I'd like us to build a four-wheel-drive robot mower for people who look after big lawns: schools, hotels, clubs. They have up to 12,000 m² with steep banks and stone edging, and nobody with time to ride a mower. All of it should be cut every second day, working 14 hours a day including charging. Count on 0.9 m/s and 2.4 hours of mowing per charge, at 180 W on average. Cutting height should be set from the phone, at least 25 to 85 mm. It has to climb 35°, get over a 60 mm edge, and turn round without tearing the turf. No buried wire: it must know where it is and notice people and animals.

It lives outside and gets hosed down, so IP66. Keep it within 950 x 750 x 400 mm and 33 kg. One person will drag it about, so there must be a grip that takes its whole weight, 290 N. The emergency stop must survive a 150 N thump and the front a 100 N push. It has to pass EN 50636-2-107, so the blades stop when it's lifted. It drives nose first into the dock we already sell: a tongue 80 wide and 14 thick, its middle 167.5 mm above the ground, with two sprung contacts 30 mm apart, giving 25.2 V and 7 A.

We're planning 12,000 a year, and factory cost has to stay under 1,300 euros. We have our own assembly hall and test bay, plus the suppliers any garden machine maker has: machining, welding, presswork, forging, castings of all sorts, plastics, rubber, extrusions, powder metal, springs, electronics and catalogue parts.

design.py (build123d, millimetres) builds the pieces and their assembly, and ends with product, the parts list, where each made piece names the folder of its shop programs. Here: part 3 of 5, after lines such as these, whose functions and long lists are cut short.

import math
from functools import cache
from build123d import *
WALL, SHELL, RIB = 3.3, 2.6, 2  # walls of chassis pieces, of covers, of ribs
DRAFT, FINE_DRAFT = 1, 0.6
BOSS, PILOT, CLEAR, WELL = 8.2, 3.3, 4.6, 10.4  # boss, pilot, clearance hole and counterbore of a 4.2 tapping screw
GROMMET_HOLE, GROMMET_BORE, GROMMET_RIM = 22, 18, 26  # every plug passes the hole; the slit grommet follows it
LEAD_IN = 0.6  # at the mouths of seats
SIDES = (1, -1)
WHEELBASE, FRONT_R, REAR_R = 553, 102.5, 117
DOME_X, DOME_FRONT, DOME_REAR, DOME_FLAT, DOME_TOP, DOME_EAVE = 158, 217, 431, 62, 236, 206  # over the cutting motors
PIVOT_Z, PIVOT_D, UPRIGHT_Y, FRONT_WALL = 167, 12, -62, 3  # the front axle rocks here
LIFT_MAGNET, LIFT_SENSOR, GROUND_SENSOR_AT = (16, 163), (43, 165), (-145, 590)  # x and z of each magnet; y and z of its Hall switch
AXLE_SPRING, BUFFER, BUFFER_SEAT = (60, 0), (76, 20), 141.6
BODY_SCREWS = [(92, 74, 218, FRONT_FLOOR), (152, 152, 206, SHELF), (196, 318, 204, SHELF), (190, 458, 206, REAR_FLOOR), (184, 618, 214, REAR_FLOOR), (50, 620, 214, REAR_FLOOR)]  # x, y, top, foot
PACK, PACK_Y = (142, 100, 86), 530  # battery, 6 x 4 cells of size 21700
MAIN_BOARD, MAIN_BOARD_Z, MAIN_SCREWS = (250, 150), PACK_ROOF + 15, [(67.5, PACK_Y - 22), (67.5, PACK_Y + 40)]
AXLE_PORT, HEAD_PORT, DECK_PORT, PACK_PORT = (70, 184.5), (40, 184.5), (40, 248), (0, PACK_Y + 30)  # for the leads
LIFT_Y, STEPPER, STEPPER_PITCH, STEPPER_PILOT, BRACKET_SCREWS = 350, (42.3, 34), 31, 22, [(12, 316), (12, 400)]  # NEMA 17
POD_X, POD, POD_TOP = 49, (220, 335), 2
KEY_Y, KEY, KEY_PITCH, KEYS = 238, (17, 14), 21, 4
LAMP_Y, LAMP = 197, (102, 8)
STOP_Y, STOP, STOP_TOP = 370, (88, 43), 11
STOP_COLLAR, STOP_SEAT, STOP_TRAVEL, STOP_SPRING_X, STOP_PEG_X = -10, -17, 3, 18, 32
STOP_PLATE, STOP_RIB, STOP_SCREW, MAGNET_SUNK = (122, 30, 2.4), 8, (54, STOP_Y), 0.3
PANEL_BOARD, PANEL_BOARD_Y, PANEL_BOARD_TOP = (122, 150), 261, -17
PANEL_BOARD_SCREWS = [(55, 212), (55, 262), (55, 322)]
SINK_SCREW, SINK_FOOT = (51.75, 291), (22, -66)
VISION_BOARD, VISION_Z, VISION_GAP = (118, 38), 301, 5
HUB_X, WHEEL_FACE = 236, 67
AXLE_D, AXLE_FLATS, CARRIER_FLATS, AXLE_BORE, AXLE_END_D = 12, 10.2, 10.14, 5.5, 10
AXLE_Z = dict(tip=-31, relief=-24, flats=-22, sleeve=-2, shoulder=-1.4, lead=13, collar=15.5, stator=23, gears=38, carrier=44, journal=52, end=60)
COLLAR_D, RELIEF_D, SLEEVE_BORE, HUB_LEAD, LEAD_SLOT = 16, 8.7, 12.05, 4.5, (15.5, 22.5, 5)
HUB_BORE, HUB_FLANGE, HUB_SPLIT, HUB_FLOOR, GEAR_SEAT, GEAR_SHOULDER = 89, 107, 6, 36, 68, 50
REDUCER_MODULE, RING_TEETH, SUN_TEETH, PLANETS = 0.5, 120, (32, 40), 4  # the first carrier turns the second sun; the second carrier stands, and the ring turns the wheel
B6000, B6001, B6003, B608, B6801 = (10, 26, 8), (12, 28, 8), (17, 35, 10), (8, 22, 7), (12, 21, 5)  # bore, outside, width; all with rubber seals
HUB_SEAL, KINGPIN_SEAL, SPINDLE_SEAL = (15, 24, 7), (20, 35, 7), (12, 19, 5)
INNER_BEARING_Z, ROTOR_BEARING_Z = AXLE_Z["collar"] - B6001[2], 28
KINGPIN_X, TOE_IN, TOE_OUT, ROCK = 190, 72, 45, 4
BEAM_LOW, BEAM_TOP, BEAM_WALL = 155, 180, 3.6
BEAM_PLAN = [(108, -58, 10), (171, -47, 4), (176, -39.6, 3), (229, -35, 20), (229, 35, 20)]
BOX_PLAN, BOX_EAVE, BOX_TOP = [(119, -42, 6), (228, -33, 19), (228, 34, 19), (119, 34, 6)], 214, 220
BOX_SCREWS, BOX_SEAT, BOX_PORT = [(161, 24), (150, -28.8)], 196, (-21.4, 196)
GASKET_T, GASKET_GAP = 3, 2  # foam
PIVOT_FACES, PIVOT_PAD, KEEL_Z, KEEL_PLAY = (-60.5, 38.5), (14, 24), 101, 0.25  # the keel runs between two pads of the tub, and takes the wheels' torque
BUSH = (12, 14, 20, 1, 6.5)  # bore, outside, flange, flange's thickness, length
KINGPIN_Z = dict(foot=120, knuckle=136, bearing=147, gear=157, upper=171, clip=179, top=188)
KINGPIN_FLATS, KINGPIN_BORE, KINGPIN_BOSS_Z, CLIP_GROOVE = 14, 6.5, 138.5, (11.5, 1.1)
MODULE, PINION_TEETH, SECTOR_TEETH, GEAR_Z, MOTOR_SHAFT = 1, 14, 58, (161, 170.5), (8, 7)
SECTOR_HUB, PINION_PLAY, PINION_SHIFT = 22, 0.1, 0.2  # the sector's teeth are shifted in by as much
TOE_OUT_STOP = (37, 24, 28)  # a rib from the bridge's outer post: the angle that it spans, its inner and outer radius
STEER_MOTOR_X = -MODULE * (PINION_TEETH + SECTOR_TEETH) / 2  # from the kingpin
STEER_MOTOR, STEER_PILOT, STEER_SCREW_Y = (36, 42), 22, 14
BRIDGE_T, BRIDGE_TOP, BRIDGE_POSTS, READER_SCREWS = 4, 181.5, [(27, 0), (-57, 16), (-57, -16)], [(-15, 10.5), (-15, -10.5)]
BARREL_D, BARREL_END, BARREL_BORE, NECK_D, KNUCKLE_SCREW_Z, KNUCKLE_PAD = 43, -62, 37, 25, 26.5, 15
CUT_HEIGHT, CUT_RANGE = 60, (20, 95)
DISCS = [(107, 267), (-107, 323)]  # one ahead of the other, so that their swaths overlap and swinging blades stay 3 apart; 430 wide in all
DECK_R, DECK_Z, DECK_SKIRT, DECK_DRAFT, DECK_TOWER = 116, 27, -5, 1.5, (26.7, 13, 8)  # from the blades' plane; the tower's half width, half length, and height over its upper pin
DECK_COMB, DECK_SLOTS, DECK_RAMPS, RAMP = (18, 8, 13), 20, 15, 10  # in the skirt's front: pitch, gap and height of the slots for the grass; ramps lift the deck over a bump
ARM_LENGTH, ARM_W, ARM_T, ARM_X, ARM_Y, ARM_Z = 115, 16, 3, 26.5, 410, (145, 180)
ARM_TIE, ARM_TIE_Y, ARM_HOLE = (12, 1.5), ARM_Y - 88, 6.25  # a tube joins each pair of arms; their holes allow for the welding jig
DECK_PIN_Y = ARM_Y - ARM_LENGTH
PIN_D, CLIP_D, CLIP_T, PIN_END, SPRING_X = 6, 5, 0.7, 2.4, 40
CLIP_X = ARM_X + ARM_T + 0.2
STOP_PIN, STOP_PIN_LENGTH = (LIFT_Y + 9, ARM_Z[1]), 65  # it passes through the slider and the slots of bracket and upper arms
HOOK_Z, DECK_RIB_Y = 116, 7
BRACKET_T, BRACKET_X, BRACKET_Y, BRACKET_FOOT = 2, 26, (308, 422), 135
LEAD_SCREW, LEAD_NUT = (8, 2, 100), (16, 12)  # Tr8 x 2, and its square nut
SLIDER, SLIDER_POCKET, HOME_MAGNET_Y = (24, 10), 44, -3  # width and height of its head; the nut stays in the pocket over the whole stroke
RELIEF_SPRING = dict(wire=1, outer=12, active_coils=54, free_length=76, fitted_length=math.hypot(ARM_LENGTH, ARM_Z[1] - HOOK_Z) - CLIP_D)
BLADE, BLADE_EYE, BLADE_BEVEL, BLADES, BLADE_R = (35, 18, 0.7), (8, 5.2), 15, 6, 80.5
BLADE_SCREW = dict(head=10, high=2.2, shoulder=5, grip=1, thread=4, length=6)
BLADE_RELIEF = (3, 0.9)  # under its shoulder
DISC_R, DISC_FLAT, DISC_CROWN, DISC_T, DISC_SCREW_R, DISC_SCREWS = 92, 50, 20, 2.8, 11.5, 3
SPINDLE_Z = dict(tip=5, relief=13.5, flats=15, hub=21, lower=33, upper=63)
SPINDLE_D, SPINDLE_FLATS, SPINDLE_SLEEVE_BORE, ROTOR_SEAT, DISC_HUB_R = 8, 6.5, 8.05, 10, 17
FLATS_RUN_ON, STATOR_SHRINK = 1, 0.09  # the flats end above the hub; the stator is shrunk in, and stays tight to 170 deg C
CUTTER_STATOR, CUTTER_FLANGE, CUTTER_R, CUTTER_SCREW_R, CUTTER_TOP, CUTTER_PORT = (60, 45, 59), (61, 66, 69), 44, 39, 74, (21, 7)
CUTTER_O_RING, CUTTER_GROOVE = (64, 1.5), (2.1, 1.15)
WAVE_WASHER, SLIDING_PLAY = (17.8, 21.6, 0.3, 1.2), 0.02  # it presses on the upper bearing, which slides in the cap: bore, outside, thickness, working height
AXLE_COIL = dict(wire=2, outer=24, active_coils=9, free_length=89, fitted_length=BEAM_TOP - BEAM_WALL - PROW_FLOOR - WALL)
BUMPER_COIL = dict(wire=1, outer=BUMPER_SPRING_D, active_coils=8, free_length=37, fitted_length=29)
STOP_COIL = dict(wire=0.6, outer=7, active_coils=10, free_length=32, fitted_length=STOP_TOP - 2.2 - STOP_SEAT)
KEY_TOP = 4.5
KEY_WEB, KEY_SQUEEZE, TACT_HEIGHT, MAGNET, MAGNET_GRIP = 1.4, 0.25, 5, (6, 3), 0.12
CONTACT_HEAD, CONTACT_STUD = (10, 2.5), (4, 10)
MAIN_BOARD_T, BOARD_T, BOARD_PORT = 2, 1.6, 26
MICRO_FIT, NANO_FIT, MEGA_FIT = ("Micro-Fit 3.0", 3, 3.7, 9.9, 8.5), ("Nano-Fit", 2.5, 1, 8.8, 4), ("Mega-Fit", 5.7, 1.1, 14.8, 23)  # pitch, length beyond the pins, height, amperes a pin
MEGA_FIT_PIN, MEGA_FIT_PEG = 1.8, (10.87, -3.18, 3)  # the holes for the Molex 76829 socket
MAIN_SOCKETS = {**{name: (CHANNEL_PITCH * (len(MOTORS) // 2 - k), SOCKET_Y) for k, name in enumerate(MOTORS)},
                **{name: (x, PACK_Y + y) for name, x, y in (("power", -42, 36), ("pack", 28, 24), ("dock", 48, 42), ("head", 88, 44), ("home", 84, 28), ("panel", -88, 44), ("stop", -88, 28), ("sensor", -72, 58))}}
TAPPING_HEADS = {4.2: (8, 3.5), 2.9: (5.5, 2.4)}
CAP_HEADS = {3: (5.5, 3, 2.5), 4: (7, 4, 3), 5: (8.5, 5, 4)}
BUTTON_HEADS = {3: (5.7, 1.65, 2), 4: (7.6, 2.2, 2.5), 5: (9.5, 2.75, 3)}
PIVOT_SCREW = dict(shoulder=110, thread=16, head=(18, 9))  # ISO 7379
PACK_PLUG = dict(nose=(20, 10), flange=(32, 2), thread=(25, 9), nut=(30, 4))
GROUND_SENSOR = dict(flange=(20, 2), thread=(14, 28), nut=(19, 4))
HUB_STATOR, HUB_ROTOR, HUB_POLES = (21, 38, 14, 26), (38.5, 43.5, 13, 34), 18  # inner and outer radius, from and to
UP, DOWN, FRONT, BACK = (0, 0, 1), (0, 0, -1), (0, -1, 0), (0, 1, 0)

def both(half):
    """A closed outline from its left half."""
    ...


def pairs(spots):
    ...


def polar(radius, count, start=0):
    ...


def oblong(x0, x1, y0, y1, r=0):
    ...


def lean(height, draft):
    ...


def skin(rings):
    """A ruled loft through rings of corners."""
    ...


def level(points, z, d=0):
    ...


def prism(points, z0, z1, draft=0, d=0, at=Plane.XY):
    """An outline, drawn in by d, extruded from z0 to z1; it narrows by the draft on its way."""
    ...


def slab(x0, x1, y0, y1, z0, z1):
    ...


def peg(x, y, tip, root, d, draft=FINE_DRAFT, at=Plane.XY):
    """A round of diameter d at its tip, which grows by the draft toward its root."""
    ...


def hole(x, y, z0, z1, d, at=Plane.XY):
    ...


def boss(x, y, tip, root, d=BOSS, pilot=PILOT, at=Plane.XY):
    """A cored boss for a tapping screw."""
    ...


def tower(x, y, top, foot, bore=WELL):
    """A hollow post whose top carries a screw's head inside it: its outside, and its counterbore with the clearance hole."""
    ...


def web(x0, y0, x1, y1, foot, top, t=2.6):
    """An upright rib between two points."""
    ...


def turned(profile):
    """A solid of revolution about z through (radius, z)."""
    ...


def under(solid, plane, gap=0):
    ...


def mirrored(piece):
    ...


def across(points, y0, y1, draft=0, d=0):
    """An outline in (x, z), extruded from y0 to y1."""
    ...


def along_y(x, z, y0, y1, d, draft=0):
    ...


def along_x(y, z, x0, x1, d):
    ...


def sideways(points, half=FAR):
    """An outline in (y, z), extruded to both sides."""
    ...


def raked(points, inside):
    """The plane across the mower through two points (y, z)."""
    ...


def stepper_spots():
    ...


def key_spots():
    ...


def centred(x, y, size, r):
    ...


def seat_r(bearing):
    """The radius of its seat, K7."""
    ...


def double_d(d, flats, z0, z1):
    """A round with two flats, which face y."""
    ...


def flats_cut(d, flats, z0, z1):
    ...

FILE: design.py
def kingpin_bore():
    """The seat of the seal and the lower bearing, from its mouth up, as (radius, z)."""
    r, top = seat_r(B6003), KINGPIN_Z["gear"]
    return [(r + LEAD_IN, KINGPIN_BOSS_Z), (r, KINGPIN_BOSS_Z + LEAD_IN), (r, top), (r - 3, top), (r - 3, top + 2.5)]


def pivot_pad(half, low, y0, y1):
    return across(both([(half - lean(BEAM_TOP - low, FINE_DRAFT), low), (half, BEAM_TOP)]), y0, y1)


def toe_out_stop():
    """In the left gear case. It stops the sector before the tyre reaches the tub."""
    angle, inner, outer = TOE_OUT_STOP
    plan = [(inner, 0), (outer, 0), *((*polar(r, 1, -angle)[0], 0.8) for r in (outer, inner))]
    return Pos(KINGPIN_X, 0) * prism(plan, GEAR_Z[1] - 0.5, BEAM_LOW + BEAM_WALL - 1, -2)


def make_front_axle(bored=True):
    """A gear case at each end, open to the top; between them a channel and a hollow keel, open to the ground. Its rear pad carries the lift sensors' magnets."""
    floor, t, (front, rear), (keel, pad) = BEAM_LOW + BEAM_WALL, BEAM_WALL, PIVOT_FACES, PIVOT_PAD
    on_both = lambda shapes: [s for shape in shapes for s in (shape, shape.mirror(Plane.YZ))]
    towers = [tower(x, y, BOX_SEAT, BEAM_LOW, 9) for x, y in BOX_SCREWS]
    posts = [(KINGPIN_X + x, y) for x, y in BRIDGE_POSTS]
    channel = [oblong(x0, x1, -58 + t, 35 - t, 3) for x0, x1 in ((-38, 38), (41, BUFFER[0] - 1.5), (-BUFFER[0] + 1.5, -41))] + [[(s * x, y, 3) for x, y in ((BUFFER[0] + 1.5, -58 + t), (108, -58 + t), (118.5, -52.5), (118.5, 35 - t), (BUFFER[0] + 1.5, 35 - t))] for s in SIDES]
    with BuildPart() as axle:
        add(skin([level(both(BEAM_PLAN), BEAM_LOW, 0.5), level(both(BEAM_PLAN), BEAM_TOP)]))
        add(on_both([prism(BOX_PLAN, BEAM_TOP + 1, floor, 1.5, SHELL)]), mode=Mode.SUBTRACT)
        add([prism(pocket, BEAM_LOW - 1, BEAM_TOP - t, 1.5) for pocket in channel] + on_both([prism([(121.5, -52, 1.5), (168.5, -44, 1.2), (171, -38.8, 1.2), (121.5, -42.6, 1.5)], BEAM_LOW - 1, BEAM_TOP - t, 1)]), mode=Mode.SUBTRACT)
        add([pivot_pad(keel, KEEL_Z, front, rear), pivot_pad(pad, BEAM_LOW, rear - BUSH[4], rear)])
        add(prism(oblong(t - keel, keel - t, front + 5.7, rear - 5.7, 2), KEEL_Z - 1, BEAM_TOP - t, FINE_DRAFT), mode=Mode.SUBTRACT)
        add([peg(x, y, BEAM_TOP - t - 5, BEAM_TOP - 1, 17, 3) - peg(x, y, BEAM_TOP - t, BEAM_TOP - t - 6, 12, 3) for x, y in pairs([AXLE_SPRING])])
        add(on_both([peg(KINGPIN_X, 0, KINGPIN_BOSS_Z, floor, 41.5, 1.5), peg(KINGPIN_X, 0, KINGPIN_Z["gear"] + 2.5, floor - 1, 39, 3), *(outer for outer, _ in towers), *(web(x, y, x + a, y + b, floor - 1, BEAM_TOP - 0.5, 8) for (x, y), (a, b) in zip(BOX_SCREWS, ((0, 8.4), (0, -8.8)))),
                     *(peg(x, y, KINGPIN_Z["upper"], floor - 1, 9, 1.5) for x, y in posts), toe_out_stop()]))
        add(on_both([Pos(KINGPIN_X, 0) * turned([(0, KINGPIN_BOSS_Z), *kingpin_bore(), (0, kingpin_bore()[-1][1])]), *(bore for _, bore in towers), *(peg(x, y, BEAM_LOW, BEAM_TOP, 4.5, 1.5) for x, y in posts)]), mode=Mode.SUBTRACT)
        if bored:
            add([along_y(0, PIVOT_Z, front, rear, BUSH[1]), *(along_y(0, PIVOT_Z, face - s * LEAD_IN, face, BUSH[1], 45) for face, s in zip(PIVOT_FACES, (-1, 1)))], mode=Mode.SUBTRACT)
            add([along_y(x, z, rear - MAGNET[1], rear, MAGNET[0] + 0.1) for x, z in pairs([LIFT_MAGNET])], mode=Mode.SUBTRACT)
    return axle.part


def box_hull(d):
    return skin([level(BOX_PLAN, BEAM_TOP + GASKET_GAP - d, d), level(BOX_PLAN, BOX_EAVE - 0.4 * d, d + 1.2), level(BOX_PLAN, BOX_TOP - d, 5.4 + 0.4 * d)])


@cache
def make_steering_cover_left():
    with BuildPart() as cover:
        add(box_hull(0))
        add(box_hull(RIB + 0.4).cut(*(boss(x, y, BOX_SEAT, BOX_TOP) for x, y in BOX_SCREWS)), mode=Mode.SUBTRACT)
        add(along_x(*BOX_PORT, BOX_PLAN[0][0] - 2, BOX_PLAN[0][0] + 6, GROMMET_HOLE), mode=Mode.SUBTRACT)
    return cover.part


def make_steering_cover_right():
    return mirrored(make_steering_cover_left())


def make_steering_gasket():
    """Turned over, it fits the other side."""
    with BuildPart() as gasket:
        add(prism(BOX_PLAN, 0, GASKET_T))
        add(prism(BOX_PLAN, 0, GASKET_T, d=GASKET_T), mode=Mode.SUBTRACT)
    return gasket.part


def bridge_bore():
    z = KINGPIN_Z
    return [(seat_r(B6001) + LEAD_IN, z["upper"]), (seat_r(B6001), z["upper"] + LEAD_IN), (seat_r(B6001), z["clip"]), (seat_r(B6001) - 2, z["clip"]), (seat_r(B6001) - 2, BRIDGE_TOP)]


def make_steering_bridge():
    """It carries the kingpin's upper bearing and the steering motor."""
    low = KINGPIN_Z["upper"]
    plan = [(33, -6, 4), (33, 6, 4), (6, 18, 12), (-25, 15, 9), (-40, 19, 9), (-62.5, 22, 5), (-62.5, -22, 5), (-40, -19, 9), (-25, -15, 9), (6, -18, 12)]
    with BuildPart() as bridge:
        add(prism(plan, low, low + BRIDGE_T, 2))
        add([peg(0, 0, BRIDGE_TOP, low + 1, 33, 1.5), *(peg(x, y, low + 8, low + 1, 8.4, 2) for x, y in BRIDGE_POSTS), *(peg(x, y, BRIDGE_TOP, low + 1, 6.6, 2) for x, y in READER_SCREWS)])
        add([turned([(0, low), *bridge_bore(), (0, BRIDGE_TOP)]), hole(STEER_MOTOR_X, 0, low, low + 5, STEER_PILOT + 0.05)], mode=Mode.SUBTRACT)
        add([hole(x, y, low, low + 9, 4) for x, y in BRIDGE_POSTS] + [hole(x, y, low, BRIDGE_TOP, 3) for x, y in READER_SCREWS] + [hole(STEER_MOTOR_X, s * STEER_SCREW_Y, low, low + 5, 3.4) for s in SIDES], mode=Mode.SUBTRACT)
    return bridge.part


def kingpin_profile():
    z, r, small, (groove, wide) = KINGPIN_Z, B6003[0] / 2, B6001[0] / 2, CLIP_GROOVE
    return [(r - 0.5, z["foot"]), (r, z["foot"] + 0.5), (r, z["knuckle"]), (KINGPIN_SEAL[0] / 2 - 0.5, z["knuckle"]), (KINGPIN_SEAL[0] / 2, z["knuckle"] + 1.5), (KINGPIN_SEAL[0] / 2, z["bearing"]), (r, z["bearing"]), (r, z["upper"] - 0.5), (r - 0.5, z["upper"]),
            (small, z["upper"]), (small, z["clip"]), (groove / 2, z["clip"]), (groove / 2, z["clip"] + wide), (small, z["clip"] + wide), (small, z["top"] - 0.5), (small - 0.5, z["top"])]


def make_kingpin():
    z = KINGPIN_Z
    with BuildPart() as pin:
        with BuildSketch(Plane.XZ):
            Polygon((KINGPIN_BORE / 2, z["foot"]), *kingpin_profile(), (KINGPIN_BORE / 2, z["top"]), align=None)
        revolve(axis=Axis.Z)
        add(flats_cut(B6003[0], KINGPIN_FLATS, z["foot"], z["knuckle"]) + flats_cut(B6003[0], KINGPIN_FLATS, z["gear"], z["upper"]), mode=Mode.SUBTRACT)
    return pin.part


def gear_edges(teeth, numbers, shift, backlash=0.08):
    """Involute teeth of 20 degrees, counted from the one on +x."""
    pitch = MODULE * teeth / 2
    base, root, tip = pitch * math.cos(math.radians(20)), pitch - (1.25 - shift) * MODULE, pitch + (1 + shift) * MODULE
    involute = lambda r: math.tan(a := math.acos(min(base / r, 1))) - a
    half = lambda r: ((math.pi + 4 * shift * math.tan(math.radians(20))) * MODULE - backlash) / 4 / pitch + involute(pitch) - involute(r)
    at = lambda r, a: Vector(r * math.cos(a), r * math.sin(a))
    low, edges = max(base, root + 0.2), []
    for k in numbers:
        mid = 2 * math.pi * k / teeth
        up, down = ([at(r, mid + s * half(r)) for r in (low, (low + tip) / 2, tip)] for s in (-1, 1))
        start, end = at(root, mid - half(low)), at(root, mid + half(low))
        edges += [Edge.make_line(edges[-1] @ 1, start)] if edges else []
        edges += [Edge.make_line(start, up[0]), Edge.make_three_point_arc(*up), Edge.make_line(up[2], down[2]), Edge.make_three_point_arc(*down[::-1]), Edge.make_line(down[0], end)]
    return edges


def sector_outline():
    """Half a gear, with a gap toward the motor. Its ends meet the bridge's outer post at 78 degrees of toe-in and that post's rib at 50 of toe-out, with the teeth still in mesh; the controller keeps it to its range."""
    edges = gear_edges(SECTOR_TEETH, [k + 0.5 for k in range(SECTOR_TEETH // 4, 3 * SECTOR_TEETH // 4 + 1)], -PINION_SHIFT)
    a, b, hub = edges[-1] @ 1, edges[0] @ 0, 13
    face = Face(Wire([*edges, Edge.make_line(a, (2, -hub)), Edge.make_three_point_arc((2, -hub), (hub, 0), (2, hub)), Edge.make_line((2, hub), b)]))
    return face.fillet_2d(2, face.vertices().sort_by(Axis.X)[-2:])


def pinion_outline():
    edges = gear_edges(PINION_TEETH, range(PINION_TEETH), PINION_SHIFT)
    return Face(Wire([*edges, Edge.make_line(edges[-1] @ 1, edges[0] @ 0)]))


def d_shaft(z0, z1, play=0):
    d, flat = MOTOR_SHAFT
    return hole(0, 0, z0, z1, d + play) - slab(-d, d, flat - d / 2 + play / 2, d, z0, z1)


def make_steering_sector():
    with BuildPart() as sector:
        extrude(Pos(0, 0, GEAR_Z[0]) * sector_outline(), GEAR_Z[1] - GEAR_Z[0], dir=(0, 0, 1))
        add(hole(0, 0, KINGPIN_Z["gear"], GEAR_Z[0], SECTOR_HUB))
        add(double_d(B6003[0] + 0.1, KINGPIN_FLATS + 0.1, KINGPIN_Z["gear"], GEAR_Z[1]), mode=Mode.SUBTRACT)
    return sector.part


def make_steering_pinion():
    with BuildPart() as pinion:
        extrude(Pos(0, 0, GEAR_Z[0]) * pinion_outline(), GEAR_Z[1] - GEAR_Z[0], dir=(0, 0, 1))
        add(d_shaft(*GEAR_Z, PINION_PLAY), mode=Mode.SUBTRACT)
    return pinion.part


def knuckle_room():
    seat = HUB_X - KINGPIN_X + AXLE_Z["flats"] - 0.2
    return peg(0, 0, BARREL_END - 20, seat, BARREL_BORE + 2 * lean(20, 0.8), -0.8, Plane.YZ)


def make_knuckle():
    seat, nose, top = HUB_X - KINGPIN_X + AXLE_Z["flats"] - 0.2, HUB_X - KINGPIN_X + AXLE_Z["sleeve"], KINGPIN_Z["knuckle"] - FRONT_R
    r = BARREL_D / 2
    with BuildPart() as knuckle:
        add(Plane.YZ.location * turned([(0, BARREL_END), (r - 0.8, BARREL_END), (r, BARREL_END + 1.5), (r, BARREL_END + 12), (r - 0.6, seat + 1), (r - 3, seat + 3.2), (11.5, seat + 3.6), (10, nose), (0, nose)]))
        add(hole(0, 0, 0, top, NECK_D))
        add(across([(-36, 15), (seat, 15), (seat - 6, top - 1), (-14, top - 1)], -1.8, 1.8))
        add([along_y(0, KNUCKLE_SCREW_Z, s * KNUCKLE_PAD, 0, 10, 2) for s in SIDES])
        add([knuckle_room(), Plane.YZ.location * double_d(AXLE_D + 0.1, AXLE_FLATS + 0.1, seat - 1, nose + 1), double_d(B6003[0] + 0.1, KINGPIN_FLATS + 0.1, 0, top + 1), along_y(0, KNUCKLE_SCREW_Z, -20, 20, 5)], mode=Mode.SUBTRACT)
    return knuckle.part


def arm_angle(height):
    return math.degrees(math.asin((height - CUT_HEIGHT) / ARM_LENGTH))


def nut_travel(height):
    """How far the stop pin lies from its drawn place at that height of cut."""
    return (ARM_Y - STOP_PIN[0]) * math.tan(math.radians(arm_angle(height)))


def arm_slot():
    """Its ends, from the arm's middle."""
    near = ARM_LENGTH / 2 - (ARM_Y - STOP_PIN[0])
    return near - 3.6, near + 0.4


def deck_outline(r):
    (x0, y0), (x1, y1) = DISCS
    return Plane(((x0 + x1) / 2, (y0 + y1) / 2, 0), x_dir=(x0 - x1, y0 - y1, 0), z_dir=(0, 0, 1)), oblong(-math.dist(*DISCS) / 2 - r, math.dist(*DISCS) / 2 + r, -r, r, r - 1)


def cutter_posts():
    return [(x + a, y + b) for x, y in DISCS for a, b in polar(CUTTER_SCREW_R, 3, 90)]


def deck_tower(d, foot):
    """Its top is bevelled to pass the bracket."""
    half, long, high = DECK_TOWER
    top = ARM_Z[1] + high
    return under(prism(oblong(-half, half, DECK_PIN_Y - long, DECK_PIN_Y + long, 4), foot, top - d, FINE_DRAFT, d), raked(((DECK_PIN_Y + 3, top), (DECK_PIN_Y + long, top + 3 - long)), (0, 0, 0)), d)


def make_deck():
    """The shield over both discs, with the motors' posts and the tower that hangs on the arms. Its skirt reaches below the blades, and meets the ground first."""
    low, foot, half, (pitch, gap, slot) = CUT_HEIGHT + DECK_Z, CUT_HEIGHT + DECK_SKIRT, DECK_TOWER[0], DECK_COMB
    top, seat, (at, outline) = low + WALL, CUT_HEIGHT + CUTTER_FLANGE[0], deck_outline(DECK_R)
    row = lambda count: [(k - (count - 1) / 2) * pitch for k in range(count)]
    belt = at.location * skin([level(outline, foot, 0.5), level(outline, foot + RAMP, -RAMP), level(outline, low - 2, 2)])
    with BuildPart() as deck:
        add([prism(outline, foot, top, DECK_DRAFT, at=at), deck_tower(0, top)])
        add([prism(oblong(x - 1.5, x + 1.5, 100, DECK_PIN_Y), foot, top, FINE_DRAFT) & belt for x in row(DECK_RAMPS)])
        add([peg(x, y, seat - 10, top, 2 * CUTTER_SCREW_R + 1.6) - peg(x, y, top, seat, 2 * CUTTER_SCREW_R - 2.6) for x, y in DISCS])
        add([peg(x, y, seat, top, BOSS + 0.4) for x, y in cutter_posts()])
        for (x, y), s in zip(DISCS, SIDES):  # ribs from the motor wells to the tower and to the rim
            for rib_y, rise in ((DECK_PIN_Y - DECK_RIB_Y, 26), (DECK_PIN_Y + DECK_RIB_Y, 16)):
                reach = abs(x) - math.sqrt(CUTTER_SCREW_R ** 2 - (rib_y - y) ** 2)
                add(skin([[(s * a, rib_y + b * w, z) for a, b in ((half - 1.5, -1), (end, -1), (end, 1), (half - 1.5, 1))] for z, w, end in ((top, 1.2, reach), (top + 14, 1, reach), (top + rise, 0.9, half + 0.5))]))
            add([Pos(x, y) * Rot(0, 0, 90 - s * a) * skin([[(r, b * w, z) for r, b in ((CUTTER_SCREW_R, -1), (end, -1), (end, 1), (CUTTER_SCREW_R, 1))] for z, w, end in ((top, 1.1, DECK_R - 8), (top + 12, 0.9, CUTTER_SCREW_R + 4))]) for a in (-28, 24, 90, 156, 208)])
        add([prism(outline, foot, low, DECK_DRAFT, WALL, at), deck_tower(WALL, low)], mode=Mode.SUBTRACT)
        add([across([(x - gap / 2 - 0.2, foot - 1, 0), (x + gap / 2 + 0.2, foot - 1, 0), (x + gap / 2 - 0.2, foot + slot, 2), (x - gap / 2 + 0.2, foot + slot, 2)], 100, DECK_PIN_Y) for x in row(DECK_SLOTS)], mode=Mode.SUBTRACT)
        add([peg(x, y, low, seat, PILOT - 0.4, 0.4) for x, y in cutter_posts()] + [hole(x, y, low, top, 32) for x, y in DISCS], mode=Mode.SUBTRACT)
        add([hole(x, y, low, top + 12, 12) for x, y, *_ in pairs(BODY_SCREWS[2:3])] + deck_pin_holes(), mode=Mode.SUBTRACT)
    return deck.part


def deck_pin_holes(reach=DECK_TOWER[0]):
    return [along_x(DECK_PIN_Y, z, -DECK_TOWER[0], reach, PIN_D - 0.1) for z in (HOOK_Z, *ARM_Z)]


def make_lift_arm():
    with BuildPart() as arm:
        with BuildSketch():
            SlotCenterToCenter(ARM_LENGTH, ARM_W)
            with GridLocations(ARM_LENGTH, 0, 2, 1):
                Circle(ARM_HOLE / 2, mode=Mode.SUBTRACT)
            with Locations((sum(arm_slot()) / 2, 0)):
                SlotCenterToCenter(arm_slot()[1] - arm_slot()[0], ARM_HOLE, mode=Mode.SUBTRACT)
        extrude(amount=ARM_T)
    return arm.part


def make_arm_tie():
    """Welded between two arms, it makes them swing as one, so that the deck stays level."""
    return washer(ARM_TIE[0] - 2 * ARM_TIE[1], ARM_TIE[0], -ARM_X, ARM_X)


def slider_holes(reach=SLIDER[0] / 2):
    """For the stop pin and the home switch's magnet, both pressed in."""
    half = SLIDER[0] / 2
    return [along_x(STOP_PIN[0] - LIFT_Y, 0, -half, reach, PIN_D - 0.08), along_x(HOME_MAGNET_Y, 0, half - MAGNET[1], reach, MAGNET[0] - MAGNET_GRIP)]


def make_lift_slider():
    """Built on the lead screw, at the height of its pin. It only lies on the nut, and keeps this from turning."""
    half, top, pin_y, square = SLIDER[0] / 2, SLIDER[1] / 2, STOP_PIN[0] - LIFT_Y, LEAD_NUT[0] / 2 + 0.1
    pocket, floor = oblong(-square, square, -square, square, 1), -top - RIB
    with BuildPart() as slider:
        add([prism(oblong(-half, half, -half, pin_y + 5), floor, -top, 0.5), prism(pocket, floor, floor - SLIDER_POCKET, 0.5, -SHELL)])
        add([prism(oblong(-half, half, pin_y - 5, pin_y + 5), floor, top, 0.5), prism(oblong(half - 5, half, HOME_MAGNET_Y - 5, pin_y), floor, top, 0.5)])
        add([prism(pocket, floor, floor - SLIDER_POCKET, -0.5), peg(0, 0, floor, top, LEAD_SCREW[0] + 0.3), *slider_holes()], mode=Mode.SUBTRACT)
    return slider.part


def cheek_outline():
    """A cheek of the bracket below its bend, as (y, z, radius)."""
    (front, rear), top = BRACKET_Y, DOME_TOP - 2 * BRACKET_T
    return [(front, top, 0), (front, top - 3, 0), (LIFT_Y - 12, top - 10, 0), (LIFT_Y - 9, BRACKET_FOOT, 4), (rear, BRACKET_FOOT, 4), (rear, top, 0)]


def stop_slot():
    return [(STOP_PIN[0], STOP_PIN[1] + nut_travel(h)) for h in CUT_RANGE]


def bracket_holes():
    """In the web, as (x, y, diameter)."""
    return [(0, LIFT_Y, STEPPER_PILOT + 0.1), *((*p, 3.4) for p in stepper_spots()), *((*p, 5.4) for p in pairs(BRACKET_SCREWS))]


def make_lift_bracket():
    t, (low, high) = BRACKET_T, stop_slot()
    with BuildPart() as bracket:
        add(across(oblong(-BRACKET_X, BRACKET_X, 100, DOME_TOP, 2 * t), *BRACKET_Y) - across(oblong(t - BRACKET_X, BRACKET_X - t, 90, DOME_TOP - t, t), *BRACKET_Y))
        add(sideways([(BRACKET_Y[0], DOME_TOP, 0), *cheek_outline()[1:-1], (BRACKET_Y[1], DOME_TOP, 0)], 40), mode=Mode.INTERSECT)
        with BuildSketch(Plane.YZ):
            with Locations(*((ARM_Y, z) for z in ARM_Z)):
                Circle(PIN_D / 2 + 0.05)
            with Locations((low[0], (low[1] + high[1]) / 2)):
                SlotCenterToCenter(high[1] - low[1], PIN_D + 0.2, rotation=90)
        extrude(amount=BRACKET_X, both=True, mode=Mode.SUBTRACT)
        add([hole(x, y, DOME_TOP - t, DOME_TOP, d) for x, y, d in bracket_holes()], mode=Mode.SUBTRACT)
    return bracket.part


def pin_grooves(springs):
    """Each as (from, to) along the pin: for the clips, and for the springs' hooks."""
    half = [(CLIP_X, CLIP_X + CLIP_T + 0.05)] + [(SPRING_X - 1, SPRING_X + 1)] * springs
    return [(-b, -a) for a, b in half[::-1]] + half


def pin_profile(springs):
    r, end = PIN_D / 2, pin_grooves(springs)[-1][1] + PIN_END
    return [(r - 0.5, -end), (r, 0.5 - end), *(p for a, b in pin_grooves(springs) for p in ((r, a), (CLIP_D / 2, a), (CLIP_D / 2, b), (r, b))), (r, end - 0.5), (r - 0.5, end)]


def lathe_piece(profile):
    with BuildPart() as piece:
        with BuildSketch(Plane.XZ):
            Polygon((0, profile[0][1]), *profile, (0, profile[-1][1]), align=None)
        revolve(axis=Axis.Z)
    return piece.part


def make_lift_pin():
    return lathe_piece(pin_profile(False))


def make_spring_pin():
    return lathe_piece(pin_profile(True))


def coil(wire, outer, fitted_length, **_):
    with BuildPart() as spring:
        with BuildSketch():
            Circle(outer / 2)
            Circle(outer / 2 - wire, mode=Mode.SUBTRACT)
        extrude(amount=fitted_length)
    return spring.part


def make_relief_spring():
    return coil(**RELIEF_SPRING)


def make_blade():
    """Its eye lies at the origin. Both long edges cut, so that the discs can reverse."""
    (long, wide, t), (end, eye) = BLADE, BLADE_EYE
    bevel = t / math.tan(math.radians(BLADE_BEVEL))
    with BuildPart() as blade:
        with BuildSketch(Plane.YZ.offset(-end)):
            Polygon((-wide / 2, 0), (wide / 2, 0), (wide / 2 - bevel, t), (bevel - wide / 2, t), align=None)
        extrude(amount=long)
        Hole(eye / 2)
    return blade.part


def blade_screw_profile(shank):
    s = BLADE_SCREW
    return [(shank / 2 - 0.4, -s["length"]), (shank / 2, 0.4 - s["length"]), (shank / 2, 0), (s["shoulder"] / 2, 0), (s["shoulder"] / 2, s["grip"]), (s["head"] / 2, s["grip"]), (s["head"] / 2, s["grip"] + 0.8), (s["head"] / 2 - 2, s["grip"] + s["high"])]


def make_blade_screw():
    """M4. Its shoulder seats on z = 0."""
    top = BLADE_SCREW["grip"] + BLADE_SCREW["high"]
    with BuildPart() as screw:
        add(lathe_piece(blade_screw_profile(BLADE_SCREW["thread"])))
        add(washer(BLADE_RELIEF[0], BLADE_SCREW["head"], -BLADE_RELIEF[1], 0), mode=Mode.SUBTRACT)
        add(Rot(0, 0, 30) * hexagon(2.5, top - 2, top), mode=Mode.SUBTRACT)
    return screw.part


def make_disc():
    """A rim on its crown centres it on the hub."""
    low, top, t = BLADE_SCREW["grip"], SPINDLE_Z["flats"], DISC_T
    with BuildPart() as disc:
        with BuildSketch(Plane.XZ):
            Polygon((7.2, top - WALL), (DISC_CROWN, top - WALL), (DISC_FLAT, low + 0.5), (DISC_R - 1, low + 0.5), (DISC_R, low + 1.5), (DISC_R, low + 3.5), (DISC_R - 0.2, low + 7), (DISC_R - 2.2, low + 7), (DISC_R - 2.4, low + 0.5 + t),
                    (DISC_FLAT + 0.6, low + 0.5 + t), (DISC_CROWN + 0.6, top), (DISC_HUB_R + 2.3, top), (DISC_HUB_R + 2.2, top + 2.5), (DISC_HUB_R + 0.6, top + 2.5), (DISC_HUB_R + 0.08, top + 1.8), (DISC_HUB_R + 0.05, top), (7.2, top), align=None)
        revolve(axis=Axis.Z)
        add([peg(x, y, low + 8, low + 1, 10, 1) + peg(x, y, low, low + 1, 9, 20) for x, y in polar(BLADE_R, BLADES)])
        add([Rot(0, 0, k * 360 / BLADES) * prism(oblong(40, BLADE_R - 4, -1, 1), low + 2, low + 7, 1) - turned([(0, 0), (DISC_FLAT, 0), (DISC_FLAT, low + 2), (DISC_CROWN, top - 1), (0, top - 1)]) for k in range(BLADES)])
        add([hole(x, y, 0, low + 9, 5) for x, y in polar(BLADE_R, BLADES)] + [hole(x, y, 0, top + 1, 4.5) for x, y in polar(DISC_SCREW_R, DISC_SCREWS)], mode=Mode.SUBTRACT)
    return disc.part


def make_disc_hub():
    """Its collar makes a labyrinth with the motor's nose, against grass that wraps."""
    low, top = SPINDLE_Z["flats"], SPINDLE_Z["hub"]
    with BuildPart() as hub:
        with BuildSketch(Plane.XZ):
            Polygon((0, low), (DISC_HUB_R, low), (DISC_HUB_R, top + 4.5), (DISC_HUB_R - 2, top + 4.5), (DISC_HUB_R - 2, top), (0, top), align=None)
        revolve(axis=Axis.Z)
        add([double_d(SPINDLE_D + 0.1, SPINDLE_FLATS + 0.1, low, top), *(hole(x, y, low, top, 4) for x, y in polar(DISC_SCREW_R, DISC_SCREWS))], mode=Mode.SUBTRACT)
    return hub.part


def spindle_profile():
    z, r, wide = SPINDLE_Z, SPINDLE_D / 2, B608[2]
    return [(2.4, z["tip"]), (3, z["tip"] + 0.6), (3, z["relief"]), (2.3, z["relief"]), (2.3, z["flats"] + 0.8), (r - 0.4, z["flats"] + 0.8), (r, z["flats"] + 1.8), (r, z["lower"] + wide), (ROTOR_SEAT / 2, z["lower"] + wide),
            (ROTOR_SEAT / 2, z["upper"] - 0.4), (ROTOR_SEAT / 2 - 0.4, z["upper"]), (r, z["upper"]), (r, z["upper"] + wide - 0.5), (r - 0.5, z["upper"] + wide)]


def make_spindle():
    """M6 at its lower end."""
    with BuildPart() as spindle:
        add(lathe_piece(spindle_profile()))
        add(flats_cut(SPINDLE_D, SPINDLE_FLATS, SPINDLE_Z["flats"], SPINDLE_Z["hub"] + FLATS_RUN_ON), mode=Mode.SUBTRACT)
    return spindle.part


def spindle_sleeve_profile():
    r, top = SPINDLE_SEAL[0] / 2, SPINDLE_Z["lower"]
    return [(r, SPINDLE_Z["hub"]), (r, top - 1), (r - 0.4, top)]


def make_spindle_sleeve():
    """The seal runs on it, and the spindle's nut clamps hub and lower bearing through it."""
    with BuildPart() as sleeve:
        add(lathe_piece(spindle_sleeve_profile()))
        add(hole(0, 0, SPINDLE_Z["hub"], SPINDLE_Z["lower"], SPINDLE_SLEEVE_BORE), mode=Mode.SUBTRACT)
    return sleeve.part


def cutter_bore():
    """The turned inside, from the mouth down."""
    r, seat, low, mouth = CUTTER_STATOR[0] / 2, CUTTER_STATOR[1], SPINDLE_Z["lower"], CUTTER_FLANGE[1]
    return [(r + 0.5, mouth), (r, mouth - 0.5), (r, seat), (r - 1.5, seat), (r - 1.5, low + B608[2]), (seat_r(B608) + 0.5, low + B608[2]), (seat_r(B608), low + B608[2] - 0.5), (seat_r(B608), low), (SPINDLE_SEAL[1] / 2, low),
            (SPINDLE_SEAL[1] / 2, low - 8 + LEAD_IN), (SPINDLE_SEAL[1] / 2 + LEAD_IN, low - 8)]


def make_cutter_housing():
    r, low, (under_z, mouth, _) = CUTTER_STATOR[0] / 2, SPINDLE_Z["lower"], CUTTER_FLANGE
    groove, (wide, deep) = sum(CUTTER_O_RING) / 2, CUTTER_GROOVE
    with BuildPart() as housing:
        with BuildSketch(Plane.XZ):
            Polygon(*cutter_bore(), (12.4, low - 8), (12.7, low - 3), (13.8, low - 2), (14.1, low + 4), (r + 1.4, low + 4), (r + 3, under_z), (CUTTER_R - 0.2, under_z), (CUTTER_R, mouth), align=None)
        revolve(axis=Axis.Z)
        add([hole(x, y, under_z, mouth, CLEAR) for x, y in polar(CUTTER_SCREW_R, 3, 90)] + [hole(x, y, under_z, mouth, 3) for x, y in polar(CUTTER_SCREW_R, 3, 30)], mode=Mode.SUBTRACT)
        add(turned([(groove + s * (wide / 2 + draft), z) for s, draft, z in ((-1, 0.1, mouth), (1, 0.1, mouth), (1, -0.1, mouth - deep), (-1, -0.1, mouth - deep))]), mode=Mode.SUBTRACT)
    return housing.part


def cutter_cap_bore():
    r, low, deep = (B608[1] + SLIDING_PLAY) / 2, SPINDLE_Z["upper"], B608[2] + WAVE_WASHER[3]
    return [(r + 0.5, low), (r, low + 0.5), (r, low + deep), (r - 2, low + deep)]


def make_cutter_cap():
    (_, seat, top), low, spigot = CUTTER_FLANGE, SPINDLE_Z["upper"], CUTTER_STATOR[0] / 2 - 0.03
    with BuildPart() as cap:
        with BuildSketch(Plane.XZ):
            Polygon(*cutter_cap_bore(), (seat_r(B608) - 2.3, CUTTER_TOP - 2.2), (0, CUTTER_TOP - 2.2), (0, CUTTER_TOP), (13.7, CUTTER_TOP), (14, top), (CUTTER_R - 0.2, top), (CUTTER_R, seat), (spigot, seat), (spigot, low + 0.5), (spigot - 0.5, low),
                    (spigot - 2, low), (spigot - 2.3, seat), (14, seat), (13.7, low), align=None)
        revolve(axis=Axis.Z)
        add([hole(x, y, seat, top, d) for d, start in ((CLEAR, 90), (3.4, 30)) for x, y in polar(CUTTER_SCREW_R, 3, start)] + [hole(0, -CUTTER_PORT[0], seat, top, CUTTER_PORT[1])], mode=Mode.SUBTRACT)
    return cap.part

def make_axle_spring():
    return coil(**AXLE_COIL)


def make_bumper_spring():
    return coil(**BUMPER_COIL)


def make_stop_spring():
    return coil(**STOP_COIL)


def make_stop_button():
    """Built on the spine's top. A peg near each end carries a magnet down to a Hall switch, and lands on the stop plate: however it tilts, one of the two trips."""
    plan, flange, ceiling, tip = centred(0, STOP_Y, STOP, 8), STOP_COLLAR - 1.6, STOP_TOP - 2.2, STOP_SEAT + STOP_TRAVEL
    floor = tip + MAGNET_SUNK + MAGNET[1]
    with BuildPart() as button:
        add(skin([level(plan, STOP_COLLAR), level(plan, STOP_TOP - 3.5, 0.25), level(plan, STOP_TOP - 1, 1.2), level(plan, STOP_TOP, 3.5)]))
        add(prism(plan, flange, STOP_COLLAR, 2, -2.2))
        add(skin([level(plan, flange, 1.9), level(plan, STOP_TOP - 4, 2.2), level(plan, ceiling, 4)]), mode=Mode.SUBTRACT)
        add([peg(s * STOP_SPRING_X, STOP_Y, tip + 3, ceiling, 3.6) for s in SIDES])
        add([peg(s * STOP_PEG_X, STOP_Y, tip, ceiling, MAGNET[0] + 3) - peg(s * STOP_PEG_X, STOP_Y, floor, ceiling, MAGNET[0] - 1.4, -0.6) for s in SIDES])
        add([hole(s * STOP_PEG_X, STOP_Y, tip, floor, MAGNET[0] + 0.1) for s in SIDES], mode=Mode.SUBTRACT)
    return button.part


def make_stop_plate():
    """Built on the spine's top. It takes the blow on the button and seats its springs; rain runs off it, behind the panel board's wall."""
    long, wide, t = STOP_PLATE
    with BuildPart() as plate:
        add(prism(centred(0, STOP_Y, (long, wide), 3), STOP_SEAT, STOP_SEAT - t - STOP_RIB, DRAFT))
        add(prism(centred(0, STOP_Y, (long + 9, wide - 2 * t), 0), STOP_SEAT - t, STOP_SEAT - t - STOP_RIB - 1, -DRAFT), mode=Mode.SUBTRACT)
        add([peg(s * STOP_SPRING_X, STOP_Y, STOP_SEAT + 2, STOP_SEAT, 5, 5) for s in SIDES])
        add([hole(x, y, STOP_SEAT - t, STOP_SEAT, CLEAR) for x, y in pairs([STOP_SCREW])], mode=Mode.SUBTRACT)
    return plate.part


def make_key_pad():
    """Its feet stand on the board and press its web against the spine."""
    top = POD_TOP - SHELL
    with BuildPart() as pad:
        add(prism(centred(0, KEY_Y, (KEYS * KEY_PITCH + 4, KEY[1] + 12), 3), top - KEY_WEB, top + KEY_SQUEEZE, 2))
        add([skin([level(centred(x, y, KEY, 3), top), level(centred(x, y, KEY, 3), KEY_TOP - 1, 0.2), level(centred(x, y, KEY, 3), KEY_TOP, 1.2)]) for x, y in key_spots()])
        add([peg(x, y, PANEL_BOARD_TOP + TACT_HEIGHT + 0.3, top - 1, 4, 2) for x, y in key_spots()])
        add([peg(x, KEY_Y + s * (KEY[1] / 2 + 3), PANEL_BOARD_TOP, top - 1, 3.5, 2) for x in (-2 * KEY_PITCH + 3, 0, 2 * KEY_PITCH - 3) for s in SIDES])
    return pad.part


def make_status_light():
    with BuildPart() as light:
        add(prism(centred(0, LAMP_Y, LAMP, 2), -SHELL, 0, 1))
        add(prism(centred(0, LAMP_Y, LAMP, 2), -SHELL - 1.3, -SHELL, 2, -3))
    return light.part


def contact_profile(shank):
    (head, high), length = CONTACT_HEAD, CONTACT_STUD[1]
    return [(shank / 2 - 0.4, -length), (shank / 2, 0.4 - length), (shank / 2, -1.5), (CONTACT_STUD[0] / 2, -1.2), (CONTACT_STUD[0] / 2, 0), (head / 2, 0), (head / 2, 1.2), (head / 2 - 2.5, high)]


def make_charging_contact():
    """M4."""
    return lathe_piece([p for k, p in enumerate(contact_profile(CONTACT_STUD[0])) if k not in (2, 3)])


def board(size, t, holes, ports=()):
    with BuildPart() as part:
        with BuildSketch():
            RectangleRounded(*size, 3)
            with Locations(*holes):
                Circle(1.6, mode=Mode.SUBTRACT)
            for x, y, d in ports:
                with Locations((x, y)):
                    Circle(d / 2, mode=Mode.SUBTRACT)
        extrude(amount=t)
    return part.part


def main_board_holes():
    return [(x, y - PACK_Y) for x, y in pairs(MAIN_SCREWS)]


def panel_board_holes():
    return [(x, y - PANEL_BOARD_Y) for x, y in pairs(PANEL_BOARD_SCREWS)]


def vision_board_holes():
    return [(x, z - VISION_Z) for x, z in pairs([SINK_SCREW])]


def make_main_board():
    (x, y), pitch, (peg_x, peg_y, peg_d) = MAIN_SOCKETS["power"], MEGA_FIT[1], MEGA_FIT_PEG
    pins = [(x + k * pitch, y - PACK_Y + s * pitch / 2, MEGA_FIT_PIN) for k in (-1, 0, 1) for s in SIDES] + [(x + s * peg_x, y - PACK_Y + peg_y, peg_d) for s in SIDES]
    return board(MAIN_BOARD, MAIN_BOARD_T, main_board_holes(), [(PACK_PORT[0], PACK_PORT[1] - PACK_Y, BOARD_PORT), *pins])


def make_panel_board():
    return board(PANEL_BOARD, BOARD_T, panel_board_holes())


def make_vision_board():
    return board(VISION_BOARD, BOARD_T, vision_board_holes())


def hexagon(flats, z0, z1):
    return prism(polar(flats / math.sqrt(3), 6), z0, z1)


def washer(bore, outside, z0, z1):
    with BuildPart() as part:
        with BuildSketch(Plane.XY.offset(z0)):
            Circle(outside / 2)
            Circle(bore / 2, mode=Mode.SUBTRACT)
        extrude(amount=z1 - z0)
    return part.part


def revolved(profile):
    with BuildPart() as part:
        with BuildSketch(Plane.XZ):
            Polygon(*profile, align=None)
        revolve(axis=Axis.Z)
    return part.part


def block(size, z0=0, r=1):
    with BuildPart() as part:
        with BuildSketch(Plane.XY.offset(z0)):
            RectangleRounded(size[0], size[1], r)
        extrude(amount=size[2])
    return part.part


@cache
def tapping_screw(d, length):
    head, high = TAPPING_HEADS[d]
    with BuildPart() as screw:
        add(lathe_piece([(0.1 * d, -length), (d / 2, 0.8 * d - length), (d / 2, 0), (head / 2, 0), (head / 2, 0.55 * high), (0.33 * head, high)]))
        add([slab(-a, a, -b, b, high / 2, high) for a, b in ((0.5 * d, 0.1 * d), (0.1 * d, 0.5 * d))], mode=Mode.SUBTRACT)
    return screw.part


@cache
def socket_screw(d, length, button=False):
    head, high, key = (BUTTON_HEADS if button else CAP_HEADS)[d]
    crown = [(head / 2, 0.15 * high), (0.42 * head, 0.55 * high), (0.22 * head, high)] if button else [(head / 2, 0.9 * high), (0.45 * head, high)]
    with BuildPart() as screw:
        add(lathe_piece([(0.38 * d, -length), (d / 2, 0.12 * d - length), (d / 2, 0), (head / 2, 0), *crown]))
        add(hexagon(key, 0.4 * high, high), mode=Mode.SUBTRACT)
    return screw.part


def set_screw(d, length):
    with BuildPart() as screw:
        add(lathe_piece([(0.38 * d, -length), (d / 2, 0.12 * d - length), (d / 2, 0)]))
        add(hexagon(d / 2, -3, 0), mode=Mode.SUBTRACT)
    return screw.part


def nut(d, flats, high, collar=0):
    with BuildPart() as part:
        add([hexagon(flats, 0, high), hole(0, 0, 0, high + collar, 0.9 * flats)])
        add(hole(0, 0, 0, high + collar, d), mode=Mode.SUBTRACT)
    return part.part


@cache
def inner_ring(bore, outside, width):
    return washer(bore, bore + 0.32 * (outside - bore), 0, width)


@cache
def outer_ring(bore, outside, width):
    race, side = (bore + 0.32 * (outside - bore)) / 2 + 0.1, outside / 2 - 0.16 * (outside - bore) / 2
    return revolved([(race, 0.3), (side, 0.3), (side, 0), (outside / 2, 0), (outside / 2, width), (side, width), (side, width - 0.3), (race, width - 0.3)])


def shaft_seal(bore, outside, width):
    """Its air side lies on z = 0."""
    r, h = bore / 2, (outside - bore) / 2
    case = [(0.93, 0), (1, 0.1), (1, 0.9), (0.93, 1), (0.76, 1), (0.72, 0.95), (0.72, 0.28)]
    lip = [(0.3, 0.28), (0.25, 0.42), (0.3, 0.56), (0.36, 0.8), (0.3, 0.95), (0.23, 0.95), (0, 0.72), (0.2, 0.28), (0, 0.1), (0, 0.04), (0.22, 0)]
    return revolved([(r + a * h, b * width) for a, b in case] + [(r + a * width, b * width) for a, b in lip])


def o_ring(bore, cord):
    with BuildPart() as part:
        Torus((bore + cord) / 2, cord / 2)
    return part.part


def grommet(bore=GROMMET_BORE, neck=GROMMET_HOLE, rim=GROMMET_RIM, panel=WALL):
    """It is slit, and is laid round the leads; its membrane seals round them."""
    bore, neck, rim = bore / 2, neck / 2, rim / 2
    return revolved([(bore, 1.8), (rim - 1, 1.8), (rim, 0), (neck, 0), (neck, -panel), (rim, -panel), (rim - 1, -panel - 1.8), (bore, -panel - 1.8), (bore, -2), (0, -2), (0, -1.2), (bore, -1.2)])


def lead_bush():
    """It seals the hub motor's lead in the axle's bore."""
    bore, r = HUB_LEAD / 2, AXLE_BORE / 2 + 0.1
    return revolved([(bore, -1), (r + 1, -1), (r + 1, 0), (r, 0), (r, 7), (r - 0.2, 8), (bore, 8)])


def battery():
    """Its socket is sunk into its top."""
    d, deep = PACK_PLUG["nose"]
    with BuildPart() as pack:
        add(block((PACK[0] - 1, PACK[1] - 1, PACK[2]), r=6))
        add(hole(PACK_PORT[0], PACK_PORT[1] - PACK_Y, PACK[2] - deep, PACK[2], d + 0.4), mode=Mode.SUBTRACT)
    return pack.part


def pack_plug():
    """Its flange seals on z = 0, and its nose points down."""
    (nose, long), (flange, t), (d, high), _ = PACK_PLUG.values()
    return lathe_piece([(nose / 2 - 1.5, -t - long), (nose / 2, 1.5 - t - long), (nose / 2, -t), (flange / 2, -t), (flange / 2, 0), (d / 2, 0), (d / 2, high - 0.5), (d / 2 - 0.5, high)])


def ground_sensor():
    """Its flange seals on z = 0, and it looks down."""
    (flange, t), (d, high), _ = GROUND_SENSOR.values()
    return lathe_piece([(flange / 2 - 1, -t), (flange / 2, 1 - t), (flange / 2, 0), (d / 2, 0), (d / 2, high - 0.5), (d / 2 - 0.5, high)])


def e_clip():
    with BuildPart() as clip:
        add(washer(CLIP_D, 11, 0, CLIP_T))
        add(prism([(0, 0), (1.5, -2.05), (7, -3), (7, 3), (1.5, 2.05)], 0, CLIP_T), mode=Mode.SUBTRACT)
    return clip.part


def circlip():
    inner = CLIP_GROOVE[0] / 2
    with BuildPart() as clip:
        with BuildSketch():
            with Locations((0, 0.4)):
                Circle(inner + 1.4)
            with Locations((-3.4, -5.6), (3.4, -5.6)):
                Rectangle(3.4, 5.6)
            Circle(inner, mode=Mode.SUBTRACT)
            Rectangle(3.3, 12, align=(Align.CENTER, Align.MAX), mode=Mode.SUBTRACT)
        extrude(amount=1)
    return clip.part


def wave_washer():
    """It has three waves."""
    bore, outside, t, high = WAVE_WASHER
    edges = [Edge.make_spline([(x, y, (high - t) / 2 * (1 + math.cos(3 * math.atan2(y, x)))) for x, y in polar(d / 2, 36)], periodic=True) for d in (bore, outside)]
    with BuildPart() as part:
        extrude(Face.make_surface_from_curves(*edges), t, dir=UP)
    return part.part


def flanged_bush():
    bore, outside, flange, t, length = BUSH
    return revolved([(bore / 2 + 0.02, t), (flange / 2, t), (flange / 2, 0), (outside / 2, 0), (outside / 2, 0.6 - length), (outside / 2 - 0.3, -length), (bore / 2 + 0.02, -length)])


def pivot_screw():
    """Its shoulder ends on z = 0."""
    shoulder, thread, (head, high) = PIVOT_SCREW.values()
    with BuildPart() as screw:
        add(lathe_piece([(4.2, -thread), (5, 0.8 - thread), (5, 0), (PIVOT_D / 2 - 0.5, 0), (PIVOT_D / 2 - 0.02, 0.5), (PIVOT_D / 2 - 0.02, shoulder), (head / 2, shoulder), (head / 2, shoulder + high - 0.8), (head / 2 - 0.8, shoulder + high)]))
        add(hexagon(6, shoulder + high - 5, shoulder + high), mode=Mode.SUBTRACT)
    return screw.part


def barrel_plug():
    r = BARREL_BORE / 2
    return revolved([(0, 2.5), (r - 3, 2.5), (BARREL_D / 2 - 0.8, 1), (BARREL_D / 2 - 0.8, 0), (r + 0.02, 0), (r - 0.1, -8), (r - 1.5, -8), (r - 1.5, 0.8), (0, 0.8)])


def slots(count, r0, r1, width, z0, z1):
    return [Rot(0, 0, (k + 0.5) * 360 / count) * slab(r0, r1, -width / 2, width / 2, z0, z1) for k in range(count)]


def stator_core(profile, *slot):
    with BuildPart() as core:
        add(revolved(profile))
        add(slots(*slot), mode=Mode.SUBTRACT)
    return core.part


def windings(count, r0, r1, width, z0, z1):
    with BuildPart() as copper:
        add([washer(2 * r0 - 1, 2 * r1 + 1, z0 - 3.6, z0), washer(2 * r0 - 1, 2 * r1 + 1, z1, z1 + 3.6), *slots(count, r0, r1, width, z0, z1)])
    return copper.part


def hub_slots():
    r0, r1, z0, z1 = HUB_STATOR
    return HUB_POLES, r0 + 5, r1 - 2, 5, z0, z1


def hub_stator():
    (r0, r1, z0, z1), seat, r = HUB_STATOR, AXLE_Z["stator"], AXLE_D / 2 - 0.015
    return stator_core([(r, seat), (r0, seat), (r0, z0), (r1, z0), (r1, z1), (r + 1.4, z1), (r + 1.4, ROTOR_BEARING_Z), (r, ROTOR_BEARING_Z)], *hub_slots())


def hall_board():
    _, r0, r1, _, z0, _ = hub_slots()
    return washer(2 * r0 - 4, 2 * r1 + 2, z0 - 5.2, z0 - 3.6)


def hub_rotor():
    (r0, r1, z0, z1), seat, top = HUB_ROTOR, seat_r(B6801), AXLE_Z["gears"]
    return revolved([(r0, z0), (r1, z0), (r1, z1), (seat + 3, z1), (seat + 3, top), (seat, top), (seat, ROTOR_BEARING_Z), (seat + 3, ROTOR_BEARING_Z), (seat + 3, z1 - 2.5), (r1 - 2.5, z1 - 2.5), (r1 - 2.5, HUB_STATOR[3] + 1), (r0, HUB_STATOR[3] + 1)])


def pitch_r(teeth):
    return REDUCER_MODULE * teeth / 2


def sun_gear():
    hub, low, sun, bore, top = seat_r(B6801) + 3, AXLE_Z["gears"], pitch_r(SUN_TEETH[0]), AXLE_D / 2 + 0.2, AXLE_Z["carrier"] - 1
    return revolved([(hub - 0.015, HUB_ROTOR[3]), (hub + 2.5, HUB_ROTOR[3]), (hub + 2.5, low + 1.5), (sun, low + 1.5), (sun, top), (bore, top), (bore, low + 0.2), (hub - 0.015, low + 0.2)])


def planet_carrier():
    low, top, ring, plate = AXLE_Z["carrier"], AXLE_Z["journal"], pitch_r(RING_TEETH), GEAR_SEAT / 2 - 4.2
    with BuildPart() as carrier:
        add(lathe_piece([(7.4, low), (7.4, GEAR_SHOULDER + 0.2), (plate, GEAR_SHOULDER + 0.2), (plate, top - 0.3), (7.4, top - 0.3), (7.4, top)]))
        add(washer(AXLE_D + 0.4, 2 * ring - 8, low - 0.8, low + 0.4))
        for teeth, (z0, z1) in zip(SUN_TEETH, ((AXLE_Z["gears"] + 1.8, low), (low, GEAR_SHOULDER + 0.2))):
            add([hole(x, y, z0, z1, ring - pitch_r(teeth) - 0.2) for x, y in polar((ring + pitch_r(teeth)) / 2, PLANETS)])
        add(double_d(AXLE_D + 0.04, AXLE_FLATS + 0.04, low, top) & Rot(0, 0, 90) * double_d(AXLE_D + 1, AXLE_FLATS + 0.04, low, top), mode=Mode.SUBTRACT)
    return carrier.part


def ring_gear():
    low, bore, r = AXLE_Z["gears"], pitch_r(RING_TEETH) + 0.1, GEAR_SEAT / 2 - 0.03
    return revolved([(B6801[1] / 2 + 6, low), (r, low), (r, GEAR_SHOULDER - 0.5), (r - 0.5, GEAR_SHOULDER), (bore, GEAR_SHOULDER), (bore, low + 1.5), (B6801[1] / 2 + 6, low + 1.5)])


def cutter_slots():
    d, z0, z1 = CUTTER_STATOR
    return 12, 17, d / 2 - 4, 5, z0, z1


def cutter_stator():
    d, z0, z1 = CUTTER_STATOR
    return stator_core([(15, z0), ((d + STATOR_SHRINK) / 2, z0), ((d + STATOR_SHRINK) / 2, z1), (15, z1)], *cutter_slots())


def steering_motor():
    (d, length), face = STEER_MOTOR, KINGPIN_Z["upper"] + BRIDGE_T
    with BuildPart() as case:
        add(lathe_piece([(STEER_PILOT / 2, face - 2.5), (STEER_PILOT / 2, face), (d / 2, face), (d / 2, face + 24), (d / 2 - 0.4, face + 24), (d / 2 - 0.4, face + length - 1), (d / 2 - 1.4, face + length)]))
        add([hole(0, 0, face - 3, face + 8, MOTOR_SHAFT[0] + 0.1), *(hole(0, s * STEER_SCREW_Y, face, face + 6, 3) for s in SIDES)], mode=Mode.SUBTRACT)
    return case.part


def steering_shaft():
    with BuildPart() as shaft:
        add([d_shaft(GEAR_Z[0] - 0.5, GEAR_Z[1]), hole(0, 0, GEAR_Z[1], KINGPIN_Z["upper"] + BRIDGE_T + 7.9, MOTOR_SHAFT[0])])
    return shaft.part


def encoder_reader():
    with BuildPart() as reader:
        add([washer(21, 30, BRIDGE_TOP, BRIDGE_TOP + 4), *(hole(x, y, BRIDGE_TOP, BRIDGE_TOP + 4, 8.4) for x, y in READER_SCREWS)])
        add([hole(x, y, BRIDGE_TOP, BRIDGE_TOP + 4, 3.3) for x, y in READER_SCREWS], mode=Mode.SUBTRACT)
    return reader.part
